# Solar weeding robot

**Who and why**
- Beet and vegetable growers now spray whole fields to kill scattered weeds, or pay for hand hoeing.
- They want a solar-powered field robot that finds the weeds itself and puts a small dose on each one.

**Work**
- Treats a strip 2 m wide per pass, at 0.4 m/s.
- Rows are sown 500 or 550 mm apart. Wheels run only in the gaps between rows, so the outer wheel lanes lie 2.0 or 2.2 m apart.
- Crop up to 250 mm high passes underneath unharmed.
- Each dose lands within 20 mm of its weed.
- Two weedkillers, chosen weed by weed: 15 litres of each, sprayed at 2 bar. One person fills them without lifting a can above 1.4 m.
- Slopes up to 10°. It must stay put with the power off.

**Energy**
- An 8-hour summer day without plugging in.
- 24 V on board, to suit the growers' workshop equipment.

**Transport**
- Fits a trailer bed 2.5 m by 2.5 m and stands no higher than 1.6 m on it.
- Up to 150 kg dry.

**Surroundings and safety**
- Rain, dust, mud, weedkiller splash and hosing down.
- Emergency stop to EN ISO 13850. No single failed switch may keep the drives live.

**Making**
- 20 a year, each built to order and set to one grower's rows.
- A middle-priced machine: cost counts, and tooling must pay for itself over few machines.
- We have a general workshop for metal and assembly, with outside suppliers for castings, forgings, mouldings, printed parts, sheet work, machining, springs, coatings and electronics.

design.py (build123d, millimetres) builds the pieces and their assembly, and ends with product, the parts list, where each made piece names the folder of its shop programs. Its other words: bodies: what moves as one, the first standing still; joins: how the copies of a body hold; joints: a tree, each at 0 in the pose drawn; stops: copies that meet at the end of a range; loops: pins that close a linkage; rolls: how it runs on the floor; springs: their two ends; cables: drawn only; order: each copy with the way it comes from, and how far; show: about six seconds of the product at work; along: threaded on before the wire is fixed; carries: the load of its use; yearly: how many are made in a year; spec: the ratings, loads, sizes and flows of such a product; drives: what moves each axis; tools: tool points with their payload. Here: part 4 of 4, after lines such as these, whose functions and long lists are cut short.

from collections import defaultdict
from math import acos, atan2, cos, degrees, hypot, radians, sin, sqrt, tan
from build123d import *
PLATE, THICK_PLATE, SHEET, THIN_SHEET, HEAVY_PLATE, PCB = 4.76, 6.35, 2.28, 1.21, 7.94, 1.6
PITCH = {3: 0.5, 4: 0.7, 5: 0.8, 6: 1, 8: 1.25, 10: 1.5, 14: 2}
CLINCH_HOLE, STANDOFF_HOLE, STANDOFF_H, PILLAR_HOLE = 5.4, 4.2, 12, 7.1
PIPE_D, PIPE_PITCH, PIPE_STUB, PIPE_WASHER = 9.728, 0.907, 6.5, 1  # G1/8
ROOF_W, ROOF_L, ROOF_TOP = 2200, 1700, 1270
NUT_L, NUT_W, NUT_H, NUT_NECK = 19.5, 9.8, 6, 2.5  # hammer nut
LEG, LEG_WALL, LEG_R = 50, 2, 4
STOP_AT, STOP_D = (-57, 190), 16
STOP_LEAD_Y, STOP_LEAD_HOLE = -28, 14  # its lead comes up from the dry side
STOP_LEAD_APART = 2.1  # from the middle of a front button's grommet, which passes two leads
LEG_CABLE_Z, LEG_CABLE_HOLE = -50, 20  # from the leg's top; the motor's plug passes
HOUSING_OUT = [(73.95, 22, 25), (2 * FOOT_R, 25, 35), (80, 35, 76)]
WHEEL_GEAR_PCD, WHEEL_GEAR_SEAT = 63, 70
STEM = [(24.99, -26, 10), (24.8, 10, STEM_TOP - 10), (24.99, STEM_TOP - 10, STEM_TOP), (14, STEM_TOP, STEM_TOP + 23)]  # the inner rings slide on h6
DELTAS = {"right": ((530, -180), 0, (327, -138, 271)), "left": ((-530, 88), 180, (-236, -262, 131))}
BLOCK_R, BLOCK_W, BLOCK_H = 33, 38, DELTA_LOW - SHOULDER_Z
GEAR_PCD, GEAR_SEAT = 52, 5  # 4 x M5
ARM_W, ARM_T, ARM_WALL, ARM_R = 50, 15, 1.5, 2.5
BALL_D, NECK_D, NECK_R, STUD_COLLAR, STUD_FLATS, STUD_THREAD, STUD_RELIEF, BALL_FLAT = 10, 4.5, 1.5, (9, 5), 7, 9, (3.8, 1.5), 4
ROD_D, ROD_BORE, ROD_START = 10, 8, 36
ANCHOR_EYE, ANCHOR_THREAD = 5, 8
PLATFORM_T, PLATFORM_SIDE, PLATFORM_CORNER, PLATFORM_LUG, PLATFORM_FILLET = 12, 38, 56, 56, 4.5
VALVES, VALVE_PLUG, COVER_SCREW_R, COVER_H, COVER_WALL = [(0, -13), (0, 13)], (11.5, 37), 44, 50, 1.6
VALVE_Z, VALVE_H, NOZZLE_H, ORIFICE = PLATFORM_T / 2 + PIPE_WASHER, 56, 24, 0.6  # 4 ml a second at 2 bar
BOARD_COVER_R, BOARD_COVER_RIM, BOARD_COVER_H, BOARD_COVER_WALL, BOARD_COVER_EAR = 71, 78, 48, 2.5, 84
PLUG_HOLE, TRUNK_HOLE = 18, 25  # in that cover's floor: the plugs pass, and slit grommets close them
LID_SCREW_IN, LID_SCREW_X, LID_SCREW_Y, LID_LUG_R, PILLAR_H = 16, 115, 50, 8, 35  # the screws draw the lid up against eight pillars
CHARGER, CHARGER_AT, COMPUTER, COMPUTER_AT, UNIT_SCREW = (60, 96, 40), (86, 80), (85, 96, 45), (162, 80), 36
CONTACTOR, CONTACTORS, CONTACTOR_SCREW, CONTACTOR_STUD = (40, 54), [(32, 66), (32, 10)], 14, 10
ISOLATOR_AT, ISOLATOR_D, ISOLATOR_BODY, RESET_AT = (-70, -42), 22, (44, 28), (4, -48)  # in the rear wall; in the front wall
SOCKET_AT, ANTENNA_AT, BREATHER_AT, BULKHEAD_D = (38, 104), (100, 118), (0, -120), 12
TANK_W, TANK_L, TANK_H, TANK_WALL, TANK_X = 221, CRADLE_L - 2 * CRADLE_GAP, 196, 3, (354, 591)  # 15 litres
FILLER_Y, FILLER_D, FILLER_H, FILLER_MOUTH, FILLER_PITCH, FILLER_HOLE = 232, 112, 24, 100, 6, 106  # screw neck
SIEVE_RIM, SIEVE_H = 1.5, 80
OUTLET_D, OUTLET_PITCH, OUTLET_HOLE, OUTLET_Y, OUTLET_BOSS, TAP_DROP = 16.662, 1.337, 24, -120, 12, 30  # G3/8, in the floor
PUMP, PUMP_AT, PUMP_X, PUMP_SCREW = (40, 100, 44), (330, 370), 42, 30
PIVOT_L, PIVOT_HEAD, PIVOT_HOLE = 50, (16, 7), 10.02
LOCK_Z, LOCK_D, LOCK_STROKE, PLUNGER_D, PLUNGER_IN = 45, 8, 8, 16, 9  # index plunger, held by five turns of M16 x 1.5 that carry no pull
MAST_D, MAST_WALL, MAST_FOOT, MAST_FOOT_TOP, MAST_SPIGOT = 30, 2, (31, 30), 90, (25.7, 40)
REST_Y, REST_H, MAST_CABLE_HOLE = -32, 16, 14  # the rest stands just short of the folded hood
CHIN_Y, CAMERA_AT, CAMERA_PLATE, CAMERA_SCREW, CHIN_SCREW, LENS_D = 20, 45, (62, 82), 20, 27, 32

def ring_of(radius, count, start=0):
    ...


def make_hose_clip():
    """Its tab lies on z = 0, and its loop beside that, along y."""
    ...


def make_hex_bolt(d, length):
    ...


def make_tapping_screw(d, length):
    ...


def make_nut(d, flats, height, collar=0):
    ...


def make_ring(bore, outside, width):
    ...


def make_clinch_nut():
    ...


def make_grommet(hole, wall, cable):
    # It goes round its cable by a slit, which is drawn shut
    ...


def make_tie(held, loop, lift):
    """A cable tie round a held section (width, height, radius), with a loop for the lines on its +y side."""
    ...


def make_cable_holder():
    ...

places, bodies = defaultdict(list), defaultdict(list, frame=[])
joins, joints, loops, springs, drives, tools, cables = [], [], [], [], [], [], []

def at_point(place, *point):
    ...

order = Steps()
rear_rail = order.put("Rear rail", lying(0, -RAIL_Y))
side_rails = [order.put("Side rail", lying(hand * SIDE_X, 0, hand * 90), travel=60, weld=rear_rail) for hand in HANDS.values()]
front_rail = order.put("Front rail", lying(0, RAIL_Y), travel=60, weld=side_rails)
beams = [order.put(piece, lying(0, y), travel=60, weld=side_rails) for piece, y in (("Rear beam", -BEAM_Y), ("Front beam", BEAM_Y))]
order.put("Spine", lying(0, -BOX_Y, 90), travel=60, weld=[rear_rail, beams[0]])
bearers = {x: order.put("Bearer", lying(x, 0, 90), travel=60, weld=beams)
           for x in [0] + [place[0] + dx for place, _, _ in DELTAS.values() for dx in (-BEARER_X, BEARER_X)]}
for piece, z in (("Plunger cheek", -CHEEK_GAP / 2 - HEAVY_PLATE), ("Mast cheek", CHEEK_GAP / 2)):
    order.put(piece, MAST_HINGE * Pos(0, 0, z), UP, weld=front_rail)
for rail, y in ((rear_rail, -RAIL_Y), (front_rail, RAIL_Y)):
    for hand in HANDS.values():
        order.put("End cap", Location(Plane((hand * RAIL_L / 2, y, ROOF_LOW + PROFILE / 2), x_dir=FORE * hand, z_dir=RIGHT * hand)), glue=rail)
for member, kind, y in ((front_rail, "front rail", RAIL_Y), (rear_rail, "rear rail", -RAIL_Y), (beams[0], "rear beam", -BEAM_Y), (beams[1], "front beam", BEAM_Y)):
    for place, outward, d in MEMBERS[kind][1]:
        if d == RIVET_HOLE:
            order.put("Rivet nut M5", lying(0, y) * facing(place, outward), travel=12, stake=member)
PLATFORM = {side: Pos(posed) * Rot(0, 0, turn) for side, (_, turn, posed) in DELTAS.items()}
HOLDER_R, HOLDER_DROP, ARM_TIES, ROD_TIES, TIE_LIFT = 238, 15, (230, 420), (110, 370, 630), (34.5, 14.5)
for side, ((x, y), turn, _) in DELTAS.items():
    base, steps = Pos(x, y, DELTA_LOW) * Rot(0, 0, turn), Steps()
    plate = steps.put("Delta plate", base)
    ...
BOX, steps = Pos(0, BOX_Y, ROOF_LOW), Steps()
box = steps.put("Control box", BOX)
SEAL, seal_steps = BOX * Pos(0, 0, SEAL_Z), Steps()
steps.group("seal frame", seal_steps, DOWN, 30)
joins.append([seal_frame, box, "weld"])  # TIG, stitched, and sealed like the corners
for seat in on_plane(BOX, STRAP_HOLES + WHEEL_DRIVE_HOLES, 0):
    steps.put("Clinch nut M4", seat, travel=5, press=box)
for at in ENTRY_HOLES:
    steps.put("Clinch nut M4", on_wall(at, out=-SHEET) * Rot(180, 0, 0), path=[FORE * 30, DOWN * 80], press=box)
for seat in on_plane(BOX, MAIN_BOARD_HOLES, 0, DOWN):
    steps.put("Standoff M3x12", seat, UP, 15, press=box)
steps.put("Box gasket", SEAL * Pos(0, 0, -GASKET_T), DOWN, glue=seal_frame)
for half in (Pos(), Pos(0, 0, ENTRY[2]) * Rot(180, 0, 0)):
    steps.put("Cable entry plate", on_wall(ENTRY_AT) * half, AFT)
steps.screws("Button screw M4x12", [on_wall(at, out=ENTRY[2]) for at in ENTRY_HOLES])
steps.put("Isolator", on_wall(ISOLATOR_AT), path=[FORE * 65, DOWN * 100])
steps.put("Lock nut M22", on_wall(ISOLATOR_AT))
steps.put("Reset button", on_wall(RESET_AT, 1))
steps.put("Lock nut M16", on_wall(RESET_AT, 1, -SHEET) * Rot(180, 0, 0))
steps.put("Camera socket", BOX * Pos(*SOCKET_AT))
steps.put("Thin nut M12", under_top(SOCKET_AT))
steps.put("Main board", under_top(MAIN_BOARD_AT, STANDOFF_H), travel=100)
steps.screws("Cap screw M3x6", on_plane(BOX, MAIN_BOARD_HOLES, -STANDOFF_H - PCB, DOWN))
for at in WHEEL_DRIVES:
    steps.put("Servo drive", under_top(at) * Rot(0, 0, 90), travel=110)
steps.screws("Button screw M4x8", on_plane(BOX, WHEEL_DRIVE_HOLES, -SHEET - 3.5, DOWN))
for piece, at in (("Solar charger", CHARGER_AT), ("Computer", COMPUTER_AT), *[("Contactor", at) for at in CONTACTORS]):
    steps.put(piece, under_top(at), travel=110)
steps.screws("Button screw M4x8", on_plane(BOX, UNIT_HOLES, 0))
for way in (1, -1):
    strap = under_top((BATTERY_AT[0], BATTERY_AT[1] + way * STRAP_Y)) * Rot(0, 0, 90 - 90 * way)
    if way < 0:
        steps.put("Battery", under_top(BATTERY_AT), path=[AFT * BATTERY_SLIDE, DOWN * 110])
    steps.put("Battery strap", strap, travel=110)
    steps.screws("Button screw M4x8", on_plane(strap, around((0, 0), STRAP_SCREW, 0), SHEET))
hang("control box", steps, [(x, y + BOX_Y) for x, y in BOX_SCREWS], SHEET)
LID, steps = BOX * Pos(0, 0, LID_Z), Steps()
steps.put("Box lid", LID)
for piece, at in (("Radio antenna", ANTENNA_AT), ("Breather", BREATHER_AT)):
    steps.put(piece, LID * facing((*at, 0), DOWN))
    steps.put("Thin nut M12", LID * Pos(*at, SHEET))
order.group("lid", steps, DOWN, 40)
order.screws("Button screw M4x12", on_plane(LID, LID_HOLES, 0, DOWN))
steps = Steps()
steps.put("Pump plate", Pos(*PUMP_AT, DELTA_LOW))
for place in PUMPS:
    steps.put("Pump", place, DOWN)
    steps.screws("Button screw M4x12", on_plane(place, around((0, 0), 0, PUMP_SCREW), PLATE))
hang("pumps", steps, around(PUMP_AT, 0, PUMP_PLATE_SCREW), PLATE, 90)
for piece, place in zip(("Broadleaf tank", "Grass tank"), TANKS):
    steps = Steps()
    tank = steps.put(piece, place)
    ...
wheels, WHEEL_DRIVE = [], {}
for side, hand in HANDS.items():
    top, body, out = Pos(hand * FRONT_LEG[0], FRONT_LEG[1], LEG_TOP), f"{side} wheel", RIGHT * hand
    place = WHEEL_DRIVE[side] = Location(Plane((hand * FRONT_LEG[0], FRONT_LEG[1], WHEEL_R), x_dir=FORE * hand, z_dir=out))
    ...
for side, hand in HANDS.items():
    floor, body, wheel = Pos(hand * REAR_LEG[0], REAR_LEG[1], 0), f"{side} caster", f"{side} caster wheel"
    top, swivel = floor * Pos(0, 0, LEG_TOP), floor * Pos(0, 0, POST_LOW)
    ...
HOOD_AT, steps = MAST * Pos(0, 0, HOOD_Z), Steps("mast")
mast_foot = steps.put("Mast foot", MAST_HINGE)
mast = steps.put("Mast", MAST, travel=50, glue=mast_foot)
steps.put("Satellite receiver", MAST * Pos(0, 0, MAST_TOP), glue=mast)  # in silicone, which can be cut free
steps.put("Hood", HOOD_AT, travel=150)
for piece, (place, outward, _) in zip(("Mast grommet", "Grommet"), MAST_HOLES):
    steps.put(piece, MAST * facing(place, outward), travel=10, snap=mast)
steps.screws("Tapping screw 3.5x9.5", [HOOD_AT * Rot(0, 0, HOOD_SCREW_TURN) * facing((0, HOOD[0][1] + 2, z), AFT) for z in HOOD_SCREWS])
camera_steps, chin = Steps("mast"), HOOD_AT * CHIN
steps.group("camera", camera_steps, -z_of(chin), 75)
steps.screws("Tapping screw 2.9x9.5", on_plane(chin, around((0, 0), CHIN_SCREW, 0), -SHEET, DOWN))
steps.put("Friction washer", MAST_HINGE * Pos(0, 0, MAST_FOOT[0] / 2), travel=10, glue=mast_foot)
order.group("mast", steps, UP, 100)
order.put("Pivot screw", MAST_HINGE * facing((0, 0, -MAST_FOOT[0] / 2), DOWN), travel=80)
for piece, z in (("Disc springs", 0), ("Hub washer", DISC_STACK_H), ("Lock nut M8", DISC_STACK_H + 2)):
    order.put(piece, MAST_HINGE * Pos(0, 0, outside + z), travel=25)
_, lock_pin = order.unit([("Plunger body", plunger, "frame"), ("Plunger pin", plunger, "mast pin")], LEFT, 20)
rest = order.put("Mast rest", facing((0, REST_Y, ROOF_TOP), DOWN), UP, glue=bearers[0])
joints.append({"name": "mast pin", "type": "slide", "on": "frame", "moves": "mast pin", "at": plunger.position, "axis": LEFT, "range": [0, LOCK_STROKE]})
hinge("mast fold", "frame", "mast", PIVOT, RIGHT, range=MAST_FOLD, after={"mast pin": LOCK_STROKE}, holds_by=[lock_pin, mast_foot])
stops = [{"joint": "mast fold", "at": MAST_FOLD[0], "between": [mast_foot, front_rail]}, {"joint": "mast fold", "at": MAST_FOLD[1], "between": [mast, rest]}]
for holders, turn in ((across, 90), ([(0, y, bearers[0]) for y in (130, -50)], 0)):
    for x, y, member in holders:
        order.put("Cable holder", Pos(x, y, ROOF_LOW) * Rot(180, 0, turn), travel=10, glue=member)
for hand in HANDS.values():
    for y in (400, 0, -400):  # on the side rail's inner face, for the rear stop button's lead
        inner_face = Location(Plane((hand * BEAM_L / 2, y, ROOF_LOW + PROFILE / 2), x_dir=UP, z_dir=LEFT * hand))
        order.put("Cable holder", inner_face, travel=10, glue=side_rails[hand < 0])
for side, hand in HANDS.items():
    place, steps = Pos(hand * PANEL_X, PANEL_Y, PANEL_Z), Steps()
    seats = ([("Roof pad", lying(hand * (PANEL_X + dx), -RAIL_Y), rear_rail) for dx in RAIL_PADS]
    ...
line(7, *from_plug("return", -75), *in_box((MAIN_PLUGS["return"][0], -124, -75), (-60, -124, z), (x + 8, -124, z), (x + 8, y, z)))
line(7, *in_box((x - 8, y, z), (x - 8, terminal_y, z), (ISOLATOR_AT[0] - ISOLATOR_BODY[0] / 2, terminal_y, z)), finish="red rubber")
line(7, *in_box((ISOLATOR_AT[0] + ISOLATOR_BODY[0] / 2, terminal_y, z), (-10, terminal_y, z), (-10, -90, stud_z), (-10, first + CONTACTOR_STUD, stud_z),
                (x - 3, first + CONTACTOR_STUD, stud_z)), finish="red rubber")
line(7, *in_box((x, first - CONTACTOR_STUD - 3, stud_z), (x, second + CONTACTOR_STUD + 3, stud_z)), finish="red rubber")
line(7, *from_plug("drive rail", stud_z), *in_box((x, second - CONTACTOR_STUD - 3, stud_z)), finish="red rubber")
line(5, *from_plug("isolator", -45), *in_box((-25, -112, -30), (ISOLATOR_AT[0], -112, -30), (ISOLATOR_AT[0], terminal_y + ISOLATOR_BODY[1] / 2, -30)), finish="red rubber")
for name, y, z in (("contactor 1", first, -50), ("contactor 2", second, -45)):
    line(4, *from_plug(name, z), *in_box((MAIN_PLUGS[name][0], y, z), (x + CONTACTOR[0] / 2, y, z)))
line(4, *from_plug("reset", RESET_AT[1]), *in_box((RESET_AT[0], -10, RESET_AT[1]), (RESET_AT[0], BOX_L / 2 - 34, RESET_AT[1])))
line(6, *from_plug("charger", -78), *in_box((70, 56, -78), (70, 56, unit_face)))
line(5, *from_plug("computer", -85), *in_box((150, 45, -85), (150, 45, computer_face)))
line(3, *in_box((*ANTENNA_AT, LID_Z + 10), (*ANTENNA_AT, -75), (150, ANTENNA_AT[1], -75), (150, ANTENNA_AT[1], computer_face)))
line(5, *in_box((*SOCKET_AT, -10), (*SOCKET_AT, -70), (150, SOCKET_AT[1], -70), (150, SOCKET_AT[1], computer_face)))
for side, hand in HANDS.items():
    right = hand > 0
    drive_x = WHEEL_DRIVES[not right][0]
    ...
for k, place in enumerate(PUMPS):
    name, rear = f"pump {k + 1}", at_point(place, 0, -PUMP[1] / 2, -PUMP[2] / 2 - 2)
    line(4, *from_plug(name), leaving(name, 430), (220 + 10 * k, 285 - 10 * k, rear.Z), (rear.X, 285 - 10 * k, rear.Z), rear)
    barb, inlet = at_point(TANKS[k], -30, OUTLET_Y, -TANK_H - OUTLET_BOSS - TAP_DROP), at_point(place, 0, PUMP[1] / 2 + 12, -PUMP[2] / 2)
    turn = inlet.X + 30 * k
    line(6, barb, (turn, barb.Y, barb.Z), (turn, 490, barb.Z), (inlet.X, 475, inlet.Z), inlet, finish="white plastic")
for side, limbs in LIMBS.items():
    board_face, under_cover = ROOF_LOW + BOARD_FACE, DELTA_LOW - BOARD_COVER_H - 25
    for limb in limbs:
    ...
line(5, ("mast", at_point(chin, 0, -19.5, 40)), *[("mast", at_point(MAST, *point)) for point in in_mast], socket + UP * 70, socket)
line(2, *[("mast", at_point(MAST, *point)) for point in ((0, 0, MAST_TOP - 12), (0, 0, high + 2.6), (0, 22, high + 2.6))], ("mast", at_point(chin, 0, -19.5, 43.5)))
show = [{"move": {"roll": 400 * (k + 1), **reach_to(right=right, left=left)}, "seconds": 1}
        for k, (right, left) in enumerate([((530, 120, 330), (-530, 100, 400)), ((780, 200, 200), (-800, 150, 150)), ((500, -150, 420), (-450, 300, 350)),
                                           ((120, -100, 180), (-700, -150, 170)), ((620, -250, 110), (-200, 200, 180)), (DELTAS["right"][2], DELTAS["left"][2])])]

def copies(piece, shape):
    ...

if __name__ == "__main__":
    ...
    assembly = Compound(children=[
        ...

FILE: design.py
        *copies("Hex bolt M10x16", make_hex_bolt(10, 16)),  # Hex bolt M10x16
        *copies("Tapping screw 2.9x9.5", make_tapping_screw(2.9, 9.5)),  # Tapping screw 2.9x9.5
        *copies("Tapping screw 3.5x9.5", make_tapping_screw(3.5, 9.5)),  # Tapping screw 3.5x9.5
        *copies("Tapping screw 3.5x13", make_tapping_screw(3.5, 13)),  # Tapping screw 3.5x13
        *copies("Tapping screw 3.5x19", make_tapping_screw(3.5, 19)),  # Tapping screw 3.5x19
        *copies("Lock nut M8", make_nut(8, 13, 6.8, 9.2)),  # Lock nut M8
        *copies("Lock nut M14", make_nut(14, 21, 12.8, 17)),  # Lock nut M14
        *copies("Thin nut M12", make_nut(12, 18, 6)),  # Thin nut M12
        *copies("Lock nut M16", make_nut(16, 20, 4)),  # Lock nut M16
        *copies("Lock nut M22", make_nut(22, 27, 5)),  # Lock nut M22
        *copies("Washer M5", make_ring(5.3, 10, 1)),  # Washer M5
        *copies("Washer M14", make_ring(15, 28, 2.5)),  # Washer M14
        *copies("Hub washer", make_ring(8.4, 30, 2)),  # Hub washer
        *copies("Lock washer M8", make_ring(8.7, 13.5, 2)),  # Lock washer M8
        *copies("Clinch nut M4", make_clinch_nut()),  # Clinch nut M4
        *copies("Standoff M3x12", make_ring(3, STANDOFF_HOLE, STANDOFF_H)),  # Standoff M3x12
        *copies("Standoff M4x35", make_ring(4, PILLAR_HOLE, PILLAR_H)),  # Standoff M4x35
        *copies("Grommet", make_grommet(MAST_CABLE_HOLE, MAST_WALL, 7.6)),  # Grommet
        *copies("Mast grommet", make_grommet(MAST_CABLE_HOLE, MAST_WALL, 5)),  # Mast grommet
        *copies("Leg grommet", make_grommet(LEG_CABLE_HOLE, LEG_WALL, 7)),  # Leg grommet
        *copies("Long grommet", make_grommet(STOP_LEAD_HOLE, THICK_PLATE, 4)),  # Long grommet
        *copies("Twin grommet", make_grommet(STOP_LEAD_HOLE, THICK_PLATE, 4 * STOP_LEAD_APART)),  # Twin grommet
        *copies("Lead grommet", make_grommet(PLUG_HOLE, BOARD_COVER_WALL, 3)),  # Lead grommet
        *copies("Drive grommet", make_grommet(PLUG_HOLE, BOARD_COVER_WALL, 5)),  # Drive grommet
        *copies("Trunk grommet", make_grommet(TRUNK_HOLE, BOARD_COVER_WALL, 9)),  # Trunk grommet
        *copies("Hose clip", make_hose_clip()),  # Hose clip
        *copies("Arm tie", make_tie((ARM_T, ARM_W, ARM_R), 16, TIE_LIFT[0])),  # Arm tie
        *copies("Rod tie", make_tie((ROD_D, ROD_D, ROD_D / 2), 16, TIE_LIFT[1])),  # Rod tie
        *copies("Cable holder", make_cable_holder()),  # Cable holder
    ])

EXTRUDED, MACHINED, BENT, MILD = "aluminium 6063-T6", "aluminium 6061-T6", "aluminium 5052-H32", "mild steel S235"
STAINLESS, FREE_STAINLESS = "stainless steel 304", "stainless steel 303"
SLATE, PALE, BLACK, GREEN = "#39424f paint", "#d6d2c2 paint", "#202226 anodised", "#5f9a3c plastic"


def made(folder, material, finish, **more):
    return {"folder": folder, "material": material, "finish": finish, **more}


def bought(name, material, finish, grams, **more):
    return {"bought": name, "material": material, "finish": finish, "grams": grams, **more}


def thread(male, d, start, end, pitch=None):
    """start and end: points, or heights on the piece's z axis."""
    start, end = (p if isinstance(p, tuple) else (0, 0, p) for p in (start, end))
    return {"male": male, "d": d, "pitch": pitch or PITCH[d], "from": start, "to": end}


product = {
    "name": "Solar weeding robot",
    "yearly": 20,
    "pieces": {
        "Front rail": made("front_rail", EXTRUDED, SLATE),
        "Rear rail": made("rear_rail", EXTRUDED, SLATE),
        "Front beam": made("front_beam", EXTRUDED, SLATE),
        "Rear beam": made("rear_beam", EXTRUDED, SLATE),
        "Bearer": made("bearer", EXTRUDED, SLATE),
        "Spine": made("spine", EXTRUDED, SLATE),
        "Side rail": made("side_rail", EXTRUDED, SLATE),
        "Mast cheek": made("mast_cheek", BENT, SLATE),
        "Plunger cheek": made("plunger_cheek", BENT, SLATE, threads=[thread(False, PLUNGER_D, (0, LOCK_Z, 0), (0, LOCK_Z, HEAVY_PLATE), 1.5)]),
        "End cap": bought("profile end cap 45 x 45", "PA6", "#39424f plastic", 9),
        "Right roof sheet": made("right_roof_sheet", BENT, "#d9d2c0 paint"),
        "Left roof sheet": made("left_roof_sheet", BENT, "#d9d2c0 paint"),
        "Right solar module": bought("solar laminate 190 W 36 V, 1027 x 1590, with six eyelets, junction box left", "PET", "#1c2a52 plastic", 3200),
        "Left solar module": bought("solar laminate 190 W 36 V, 1027 x 1590, with six eyelets, junction box right", "PET", "#1c2a52 plastic", 3200),
        "Roof pad": bought("structural foam tape 25 x 6, 50 long", "foam", "black foam", 3),
        "Roof tape": bought("structural foam tape 25 x 6, 900 long", "foam", "black foam", 50),
        "Edge tape": bought("structural foam tape 8 x 6, 1500 long", "foam", "black foam", 27),
        "Clamp spacer": bought("spacer 5.3 x 12 x 5", MACHINED, "aluminium", 1.2),
        "Rivet nut M5": bought("blind rivet nut M5, flat head, grip 0.5 to 3", STAINLESS, "stainless steel", 2, set=True, threads=[thread(False, 5, -3.5, -9)]),
        "Head plate": made("head_plate", BENT, SLATE),
        "Stop plate": made("stop_plate", BENT, SLATE),
        "Stop cover": made("stop_cover", "PA12", "#d8c230 plastic"),
        "Stop gasket": made("stop_gasket", "foam", "black foam"),
        "Right front gusset": made("right_front_gusset", BENT, SLATE),
        "Left front gusset": made("left_front_gusset", BENT, SLATE),
        "Right rear gusset": made("right_rear_gusset", BENT, SLATE),
        "Left rear gusset": made("left_rear_gusset", BENT, SLATE),
        "Front leg": made("front_leg", EXTRUDED, SLATE),
        "Rear post": made("rear_post", EXTRUDED, SLATE),
        "Nut strip": made("nut_strip", STAINLESS, "stainless steel"),
        "Leg foot": made("leg_foot", MACHINED, BLACK),
        "Hub housing": made("hub_housing", MACHINED, BLACK),
        "Drive axle": made("drive_axle", "stainless steel 420", "stainless steel"),
        "Wheel hub": made("wheel_hub", "steel C45", "zinc steel"),
        "Motor can": made("motor_can", EXTRUDED, BLACK),
        "Motor cap": made("motor_cap", "PA12", "#d8c230 plastic"),
        "Wheel gearmotor": bought("geared flat brushless servo motor 24 V 150 W IP67, planetary 140:1, with hollow output, spring-applied brake 0.3 N m, Hall sensors, encoder and hybrid socket", MACHINED, "dark grey paint", 2200, threads=[thread(False, 5, (x, y, HOUSING_OUT[0][1]), (x, y, HOUSING_OUT[0][1] - 15)) for x, y in ring_of(WHEEL_GEAR_PCD / 2, 4)]),
        "Wheel gear output": bought("geared flat brushless servo motor 24 V 150 W IP67, planetary 140:1, with hollow output, spring-applied brake 0.3 N m, Hall sensors, encoder and hybrid socket", "alloy steel 42CrMo4", "steel", 225),
        "Drive tyre": bought("lugged wheel 4.00-10, steel rim 4 x M10 on 100", "rubber NR", "black rubber", 3700),
        "Drive rim": bought("lugged wheel 4.00-10, steel rim 4 x M10 on 100", "steel DC01", "#a9adb3 paint", 2400),
        "Swivel cup": made("swivel_cup", MACHINED, "aluminium"),
        "Cup tube": made("cup_tube", EXTRUDED, "aluminium"),
        "Caster stem": made("caster_stem", "structural steel S355", SLATE, threads=[thread(True, 14, STEM[-1][2], STEM[-1][1] + 2)]),
        "Stem collar": made("stem_collar", FREE_STAINLESS, "stainless steel"),
        "Leg cap": made("leg_cap", MILD, SLATE),
        "Caster leg": made("caster_leg", MILD, SLATE),
        "Fork crown": made("fork_crown", MILD, SLATE),
        "Right fork arm": made("right_fork_arm", MILD, SLATE),
        "Left fork arm": made("left_fork_arm", MILD, SLATE),
        "Caster axle": made("caster_axle", FREE_STAINLESS, "stainless steel"),
        "Axle spacer": made("axle_spacer", MACHINED, "aluminium"),
        "Caster tyre": bought("grey ribbed wheel 4.00-8, spoked polymer rim for two 6004", "rubber NR", "#8b857c rubber", 1700),
        "Caster rim": bought("grey ribbed wheel 4.00-8, spoked polymer rim for two 6004", "PP", "#a7a6a8 plastic", 650),
        "Delta plate": made("delta_plate", BENT, BLACK),
        "Drum": made("drum", "ASA", "#3b3e3a plastic"),
        "Shoulder block": made("shoulder_block", MACHINED, BLACK),
        "Shoulder shaft": made("shoulder_shaft", FREE_STAINLESS, "stainless steel"),
        "Shoulder gearmotor": bought("geared flat brushless servo motor 24 V 100 W IP65, planetary 40:1, with hollow output, spring-applied brake 0.5 N m, Hall sensors and encoder", MACHINED, "dark grey paint", 1200, threads=[thread(False, 5, (x, y, BLOCK_W), (x, y, BLOCK_W + 10)) for x, y in ring_of(GEAR_PCD / 2, 4)]),
        "Shoulder gear output": bought("geared flat brushless servo motor 24 V 100 W IP65, planetary 40:1, with hollow output, spring-applied brake 0.5 N m, Hall sensors and encoder", "alloy steel 42CrMo4", "steel", 58),
        "Arm hub": made("arm_hub", MACHINED, "aluminium"),
        "Arm tube": made("arm_tube", EXTRUDED, "aluminium"),
        "Elbow": made("elbow", MACHINED, "aluminium"),
        "Ball stud": made("ball_stud", FREE_STAINLESS, "stainless steel", threads=[thread(True, 5, -STUD_THREAD, -STUD_RELIEF[1])]),
        "Ball cup": made("ball_cup", "PA6", "black plastic"),
        "Rod": bought("pultruded carbon tube 10 x 8 x 798", "carbon fibre", "#3a3a3e plastic", 36),
        "Spring anchor": bought("spring anchor post M3 with cross hole", STAINLESS, "stainless steel", 0.8, threads=[thread(True, 3, 0, -ANCHOR_THREAD)]),
        "Rod spring": made("rod_spring", STAINLESS, "stainless steel"),
        "Platform": made("platform", MACHINED, "aluminium", threads=[thread(False, PIPE_D, (x, y, -PLATFORM_T / 2), (x, y, PLATFORM_T / 2), PIPE_PITCH) for x, y in VALVES]),
        "Valve cover": made("valve_cover", "PA12", GREEN),
        "Valve": bought("solenoid dosing valve 24 V 5 W, normally closed, G1/8, barb for hose 6 x 4", "stainless steel 316", "stainless steel", 55, threads=[thread(True, PIPE_D, 0, -PIPE_STUB, PIPE_PITCH)]),
        "Nozzle": bought("drip-free spot nozzle G1/8, orifice 0.6", "acetal (POM)", "black plastic", 5, threads=[thread(True, PIPE_D, 0, -PIPE_STUB, PIPE_PITCH)]),
        "Sealing washer": bought("hard sealing washer G1/8, 10 x 14 x 1", "PA6", "white plastic", 0.1),
        "Sensor holder": made("sensor_holder", "PA12", "grey plastic"),
        "Sensor board": made("sensor_board", "FR4", "green"),
        "Sensor potting": bought("two-part polyurethane potting resin, 10 ml", "resin", "black plastic", 11),
        "Arm board": made("arm_board", "FR4", "green"),
        "Board cover": made("board_cover", "PA12", "grey plastic"),
        "Cover gasket": made("cover_gasket", "foam", "black foam"),
        "Main board": made("main_board", "FR4", "green"),
        "Servo drive": bought("brushless servo drive 24 V 8 A, 15 A peak, CAN, with brake output, potted IP67", MACHINED, "aluminium", 110),
        "Control box": made("control_box", BENT, PALE),
        "Seal frame": made("seal_frame", BENT, PALE),
        "Box lid": made("box_lid", BENT, PALE),
        "Box gasket": made("box_gasket", "foam", "black foam"),
        "Battery strap": made("battery_strap", BENT, "aluminium"),
        "Battery": bought("lithium iron phosphate battery 25.6 V 30 Ah, 60 A, with protection board, thermistor, 60 A fuse and socket", "ABS", "#27313f plastic", 7600),
        "Contactor": bought("sealed DC contactor 100 A, coil 24 V 4 W, with mirror contact", "PBT-GF30", "black plastic", 190, threads=[thread(False, 4, (0, y, 0), (0, y, 8)) for y in (-CONTACTOR_SCREW, CONTACTOR_SCREW)]),
        "Solar charger": bought("tracking solar charger 75 V in, 24 V 15 A out", MACHINED, "#2466b0 paint", 450, threads=[thread(False, 4, (0, y, 0), (0, y, 8)) for y in (-UNIT_SCREW, UNIT_SCREW)]),
        "Computer": bought("fanless vision computer 24 V 12 W with CAN, inertial sensor, wireless and mobile radio", MACHINED, BLACK, 600, threads=[thread(False, 4, (0, y, 0), (0, y, 8)) for y in (-UNIT_SCREW, UNIT_SCREW)]),
        "Cable entry plate": bought("half of a split cable entry plate IP65, 10 ways with strain relief", "PA6-GF30", "grey plastic", 38),
        "Isolator": bought("battery isolator switch 32 V 100 A", "PA6-GF30", "dark grey plastic", 90, threads=[thread(True, ISOLATOR_D, 10, -SHEET, 1.5)]),
        "Stop button": bought("emergency stop mushroom button 16 mm IP65, two break contacts 24 V 2 A", "PC", "#c0281e plastic", 25, threads=[thread(True, STOP_D, 0, -14, 1)]),
        "Reset button": bought("push button 16 mm IP67, two make contacts 24 V 2 A", "PC", "#2466b0 plastic", 14, threads=[thread(True, STOP_D, 0, -14, 1)]),
        "Camera socket": bought("bulkhead socket M8 IP67, eight poles for two USB links, with its seal", FREE_STAINLESS, "stainless steel", 12, threads=[thread(True, BULKHEAD_D, 0, -10, 1.5)]),
        "Breather": bought("breather drain M12 for enclosures, with its seal", "PA6", "black plastic", 3, threads=[thread(True, BULKHEAD_D, 0, -10, 1.5)]),
        "Radio antenna": bought("rod antenna for mobile radio and wireless, M12 bulkhead", "TPU", "black plastic", 45, threads=[thread(True, BULKHEAD_D, 0, -10, 1.5)]),
        "Broadleaf tank": made("tank", "HDPE", "#98a0b8 plastic"),
        "Grass tank": made("tank", "HDPE", "#e4e6e6 plastic"),
        "Filler neck": bought("spin-weld tank neck 100, thread 112 x 6", "HDPE", "#e4e6e6 plastic", 50, threads=[thread(True, FILLER_D, FILLER_H, 4, FILLER_PITCH)]),
        "Tank cap": bought("vented screw cap 112 x 6 for sprayer tanks, with its seal", "PP", "#e4e6e6 plastic", 60, threads=[thread(False, FILLER_D, 6, FILLER_H + SIEVE_RIM, FILLER_PITCH)]),
        "Filler sieve": bought("basket sieve for a filler of 100", "PP", "white plastic", 40),
        "Outlet boss": bought("spin-weld tank boss G3/8", "HDPE", "white plastic", 7, threads=[thread(False, OUTLET_D, OUTLET_BOSS, -TANK_WALL, OUTLET_PITCH)]),
        "Tank outlet": bought("shut-off and drain tap G3/8 with line strainer and dry-break coupling for hose 6 x 4", "PP", "black plastic", 40, threads=[thread(True, OUTLET_D, 0, -10, OUTLET_PITCH)]),
        "Tank cradle": made("tank_cradle", BENT, PALE),
        "Cradle pad": bought("self-adhesive EPDM sponge pad 18 x 60 x 6", "foam", "black foam", 1),
        "Pump plate": made("pump_plate", BENT, "aluminium"),
        "Pump": bought("diaphragm pump 24 V 14 W, 0.6 l/min, with 2 bar regulator and pressure switch", "PP", "#6d7468 plastic", 340, threads=[thread(False, 4, (0, y, 0), (0, y, -8)) for y in (-PUMP_SCREW, PUMP_SCREW)]),
        "Mast foot": made("mast_foot", MACHINED, BLACK),
        "Mast": made("mast", EXTRUDED, SLATE),
        "Hood": made("hood", "PA12", GREEN),
        "Camera plate": made("camera_plate", BENT, BLACK),
        "Camera": bought("megapixel colour camera 5 V 3 W with C-mount lens in a sealed tube, and M8 socket", MACHINED, BLACK, 160, threads=[thread(False, 3, (0, y, 0), (0, y, 6)) for y in (-CAMERA_SCREW - 2, CAMERA_SCREW + 2)]),
        "Satellite receiver": bought("RTK satellite receiver 5 V 1 W with helix antenna and compass", "ASA", "white plastic", 45),
        "Plunger body": bought("spring-loaded index plunger M16x1.5, hardened pin 8, stroke 8", FREE_STAINLESS, "stainless steel", 42, threads=[thread(True, PLUNGER_D, 0, -PLUNGER_IN, 1.5)]),
        "Plunger pin": bought("spring-loaded index plunger M16x1.5, hardened pin 8, stroke 8", "stainless steel 420", "black plastic", 24),
        "Pivot screw": bought("shoulder screw ISO 7379 10 x 50 M8", STAINLESS, "stainless steel", 46, threads=[thread(True, 8, -PIVOT_L, -PIVOT_L - 13)]),
        "Friction washer": bought("fibre friction washer 10.2 x 36 x 2", "phenolic laminate", "#5a4636 plastic", 3),
        "Disc springs": bought("stack of disc springs DIN 2093 A 20, two packs of four, 9.7 free", "stainless spring steel 301", "stainless steel", 16),
        "Mast rest": {"bought": "FOOT 20x16"},
        "Bearing 6002 inner ring": {"bought": "BEARING 6002"},
        "Bearing 6002 outer ring": {"bought": "BEARING 6002"},
        "Bearing 6004 inner ring": bought("BEARING 6004-2RS", "bearing steel 100Cr6", "steel", 22),
        "Bearing 6004 outer ring": bought("BEARING 6004-2RS", "bearing steel 100Cr6", "steel", 47),
        "Bearing 6205 inner ring": {"bought": "BEARING 6205"},
        "Bearing 6205 outer ring": {"bought": "BEARING 6205"},
        "Bearing 6805 inner ring": bought("BEARING 6805-2RS", "bearing steel 100Cr6", "steel", 8),
        "Bearing 6805 outer ring": bought("BEARING 6805-2RS", "bearing steel 100Cr6", "steel", 14),
        "Shaft seal 15": bought("radial shaft seal 15 x 26 x 7", "rubber NBR", "black rubber", 4),
        "Shaft seal 25": bought("radial shaft seal 25 x 47 x 7", "rubber NBR", "black rubber", 12),
        "O-ring 95x2.5": {"bought": "ORING 95x2.5"},
        "Key 4x14": bought("parallel key DIN 6885 A 4x4x14", "steel C45", "steel", 2),
        "Key 5x16": bought("parallel key DIN 6885 A 5x5x16", "steel C45", "steel", 3),
        "Key 6x40": bought("parallel key DIN 6885 A 6x6x40", "steel C45", "steel", 11),
        "Sensor magnet": bought("magnet 6 x 6 N45, diametrically magnetised, nickel plated", "magnet NdFeB", "chrome", 1.3),
        "Stop pin": bought("hardened dowel pin ISO 8734 6 x 20", "stainless steel 420", "stainless steel", 4.4),
        "Buffer": bought("polyurethane buffer sleeve 10 x 8 for a pin of 6", "TPU", "black rubber", 0.5),
        "Dowel 4x12": {"bought": "ISO2338 4x12"},
        "Hammer nut M8": bought("hammer nut M8 for slot 10, with locking neck", STAINLESS, "stainless steel", 7, threads=[thread(False, 8, -NUT_NECK, NUT_H)]),
        "Cap screw M3x6": {"bought": "ISO4762 M3x6", "finish": "stainless steel"},
        "Cap screw M5x20": {"bought": "ISO4762 M5x20", "finish": "stainless steel"},
        "Cap screw M5x40": {"bought": "ISO4762 M5x40", "finish": "stainless steel"},
        "Cap screw M5x60": {"bought": "ISO4762 M5x60", "finish": "stainless steel"},
        "Cap screw M6x16": {"bought": "ISO4762 M6x16", "finish": "stainless steel"},
        "Cap screw M6x20": {"bought": "ISO4762 M6x20", "finish": "stainless steel"},
        "Button screw M4x8": {"bought": "ISO7380 M4x8", "finish": "stainless steel"},
        "Button screw M4x12": {"bought": "ISO7380 M4x12", "finish": "stainless steel"},
        "Button screw M5x16": {"bought": "ISO7380 M5x16", "finish": "stainless steel"},
        "Button screw M5x20": {"bought": "ISO7380 M5x20", "finish": "stainless steel"},
        "Button screw M8x12": {"bought": "ISO7380 M8x12", "finish": "stainless steel"},
        "Button screw M8x16": {"bought": "ISO7380 M8x16", "finish": "stainless steel"},
        "Button screw M10x20": {"bought": "ISO7380 M10x20", "finish": "stainless steel"},
        "Hex bolt M8x16": {"bought": "ISO4017 M8x16", "finish": "stainless steel"},
        "Hex bolt M10x16": {"bought": "ISO4017 M10x16", "finish": "stainless steel"},
        "Tapping screw 2.9x9.5": {"bought": "TAPPING 2.9x9.5", "finish": "stainless steel"},
        "Tapping screw 3.5x9.5": {"bought": "TAPPING 3.5x9.5", "finish": "stainless steel"},
        "Tapping screw 3.5x13": {"bought": "TAPPING 3.5x13", "finish": "stainless steel"},
        "Tapping screw 3.5x19": {"bought": "TAPPING 3.5x19", "finish": "stainless steel"},
        "Lock nut M8": {"bought": "ISO7040 M8", "finish": "stainless steel"},
        "Lock nut M14": {"bought": "ISO7040 M14", "finish": "stainless steel"},
        "Thin nut M12": {"bought": "ISO4035 M12x1.5", "finish": "stainless steel"},
        "Lock nut M16": bought("panel nut M16x1", "PA6-GF30", "black plastic", 1, threads=[thread(False, 16, 0, 4, 1)]),
        "Lock nut M22": bought("panel nut M22x1.5", "PA6-GF30", "black plastic", 2, threads=[thread(False, 22, 0, 5, 1.5)]),
        "Washer M5": {"bought": "ISO7089 M5", "finish": "stainless steel"},
        "Washer M14": {"bought": "ISO7089 M14", "finish": "stainless steel"},
        "Hub washer": bought("large washer 8.4 x 30 x 2", STAINLESS, "stainless steel", 10),
        "Lock washer M8": bought("wedge-lock washer pair M8", STAINLESS, "stainless steel", 1.2),
        "Clinch nut M4": {"bought": "CLINCH M4"},
        "Standoff M3x12": {"bought": "STANDOFF M3x12"},
        "Standoff M4x35": {"bought": "STANDOFF M4x35"},
        "Grommet": bought("slit cable grommet for a hole of 14 and a bundle of 7.6", "rubber EPDM", "black rubber", 1),
        "Mast grommet": bought("slit cable grommet for a hole of 14 and a cable of 5", "rubber EPDM", "black rubber", 1.3),
        "Leg grommet": bought("slit cable grommet for a hole of 20 and a cable of 7", "rubber EPDM", "black rubber", 2.7),
        "Long grommet": bought("slit cable grommet for a hole of 14 and a cable of 4, long", "rubber EPDM", "black rubber", 2),
        "Twin grommet": bought("slit cable grommet for a hole of 14 and a bundle of 8.4, long", "rubber EPDM", "black rubber", 1.5),
        "Lead grommet": bought("slit cable grommet for a hole of 18 and a cable of 3", "rubber EPDM", "black rubber", 2.7),
        "Drive grommet": bought("slit cable grommet for a hole of 18 and a cable of 5", "rubber EPDM", "black rubber", 2.6),
        "Trunk grommet": bought("slit cable grommet for a hole of 25 and a cable of 9", "rubber EPDM", "black rubber", 4.5),
        "Hose clip": bought("P-clip 16 for M4", "PA6", "black plastic", 2),
        "Arm tie": bought("cable tie with bundle loop 200 x 4.8", "PA6", "black plastic", 2),
        "Rod tie": bought("cable tie with bundle loop 120 x 4.8", "PA6", "black plastic", 1),
        "Cable holder": bought("adhesive cable tie mount 19 x 19 with its tie", "PA6", "black plastic", 2),
    },
    "bodies": dict(bodies), "joins": joins, "joints": joints, "stops": stops, "loops": loops, "springs": springs,
    "drives": drives, "tools": tools, "cables": cables, "order": order, "show": show,
    "rolls": {"along": [0, 1, 0], "wheels": wheels},
    "carries": [{"on": ["Broadleaf tank-1", "Grass tank-1"], "newtons": 300}],
    "spec": {"size": [ROOF_W, None, None], "grams": 130000, "volts": 24,
             "flows": [{"of": "water", "bar": 2, "bore": ORIFICE, "in": at_point(PLATFORM[side], x, y, VALVE_Z + VALVE_H - 2), "out": at_point(PLATFORM[side], x, y, 2 - VALVE_Z - NOZZLE_H)}
                       for side in DELTAS for x, y in VALVES]},
}
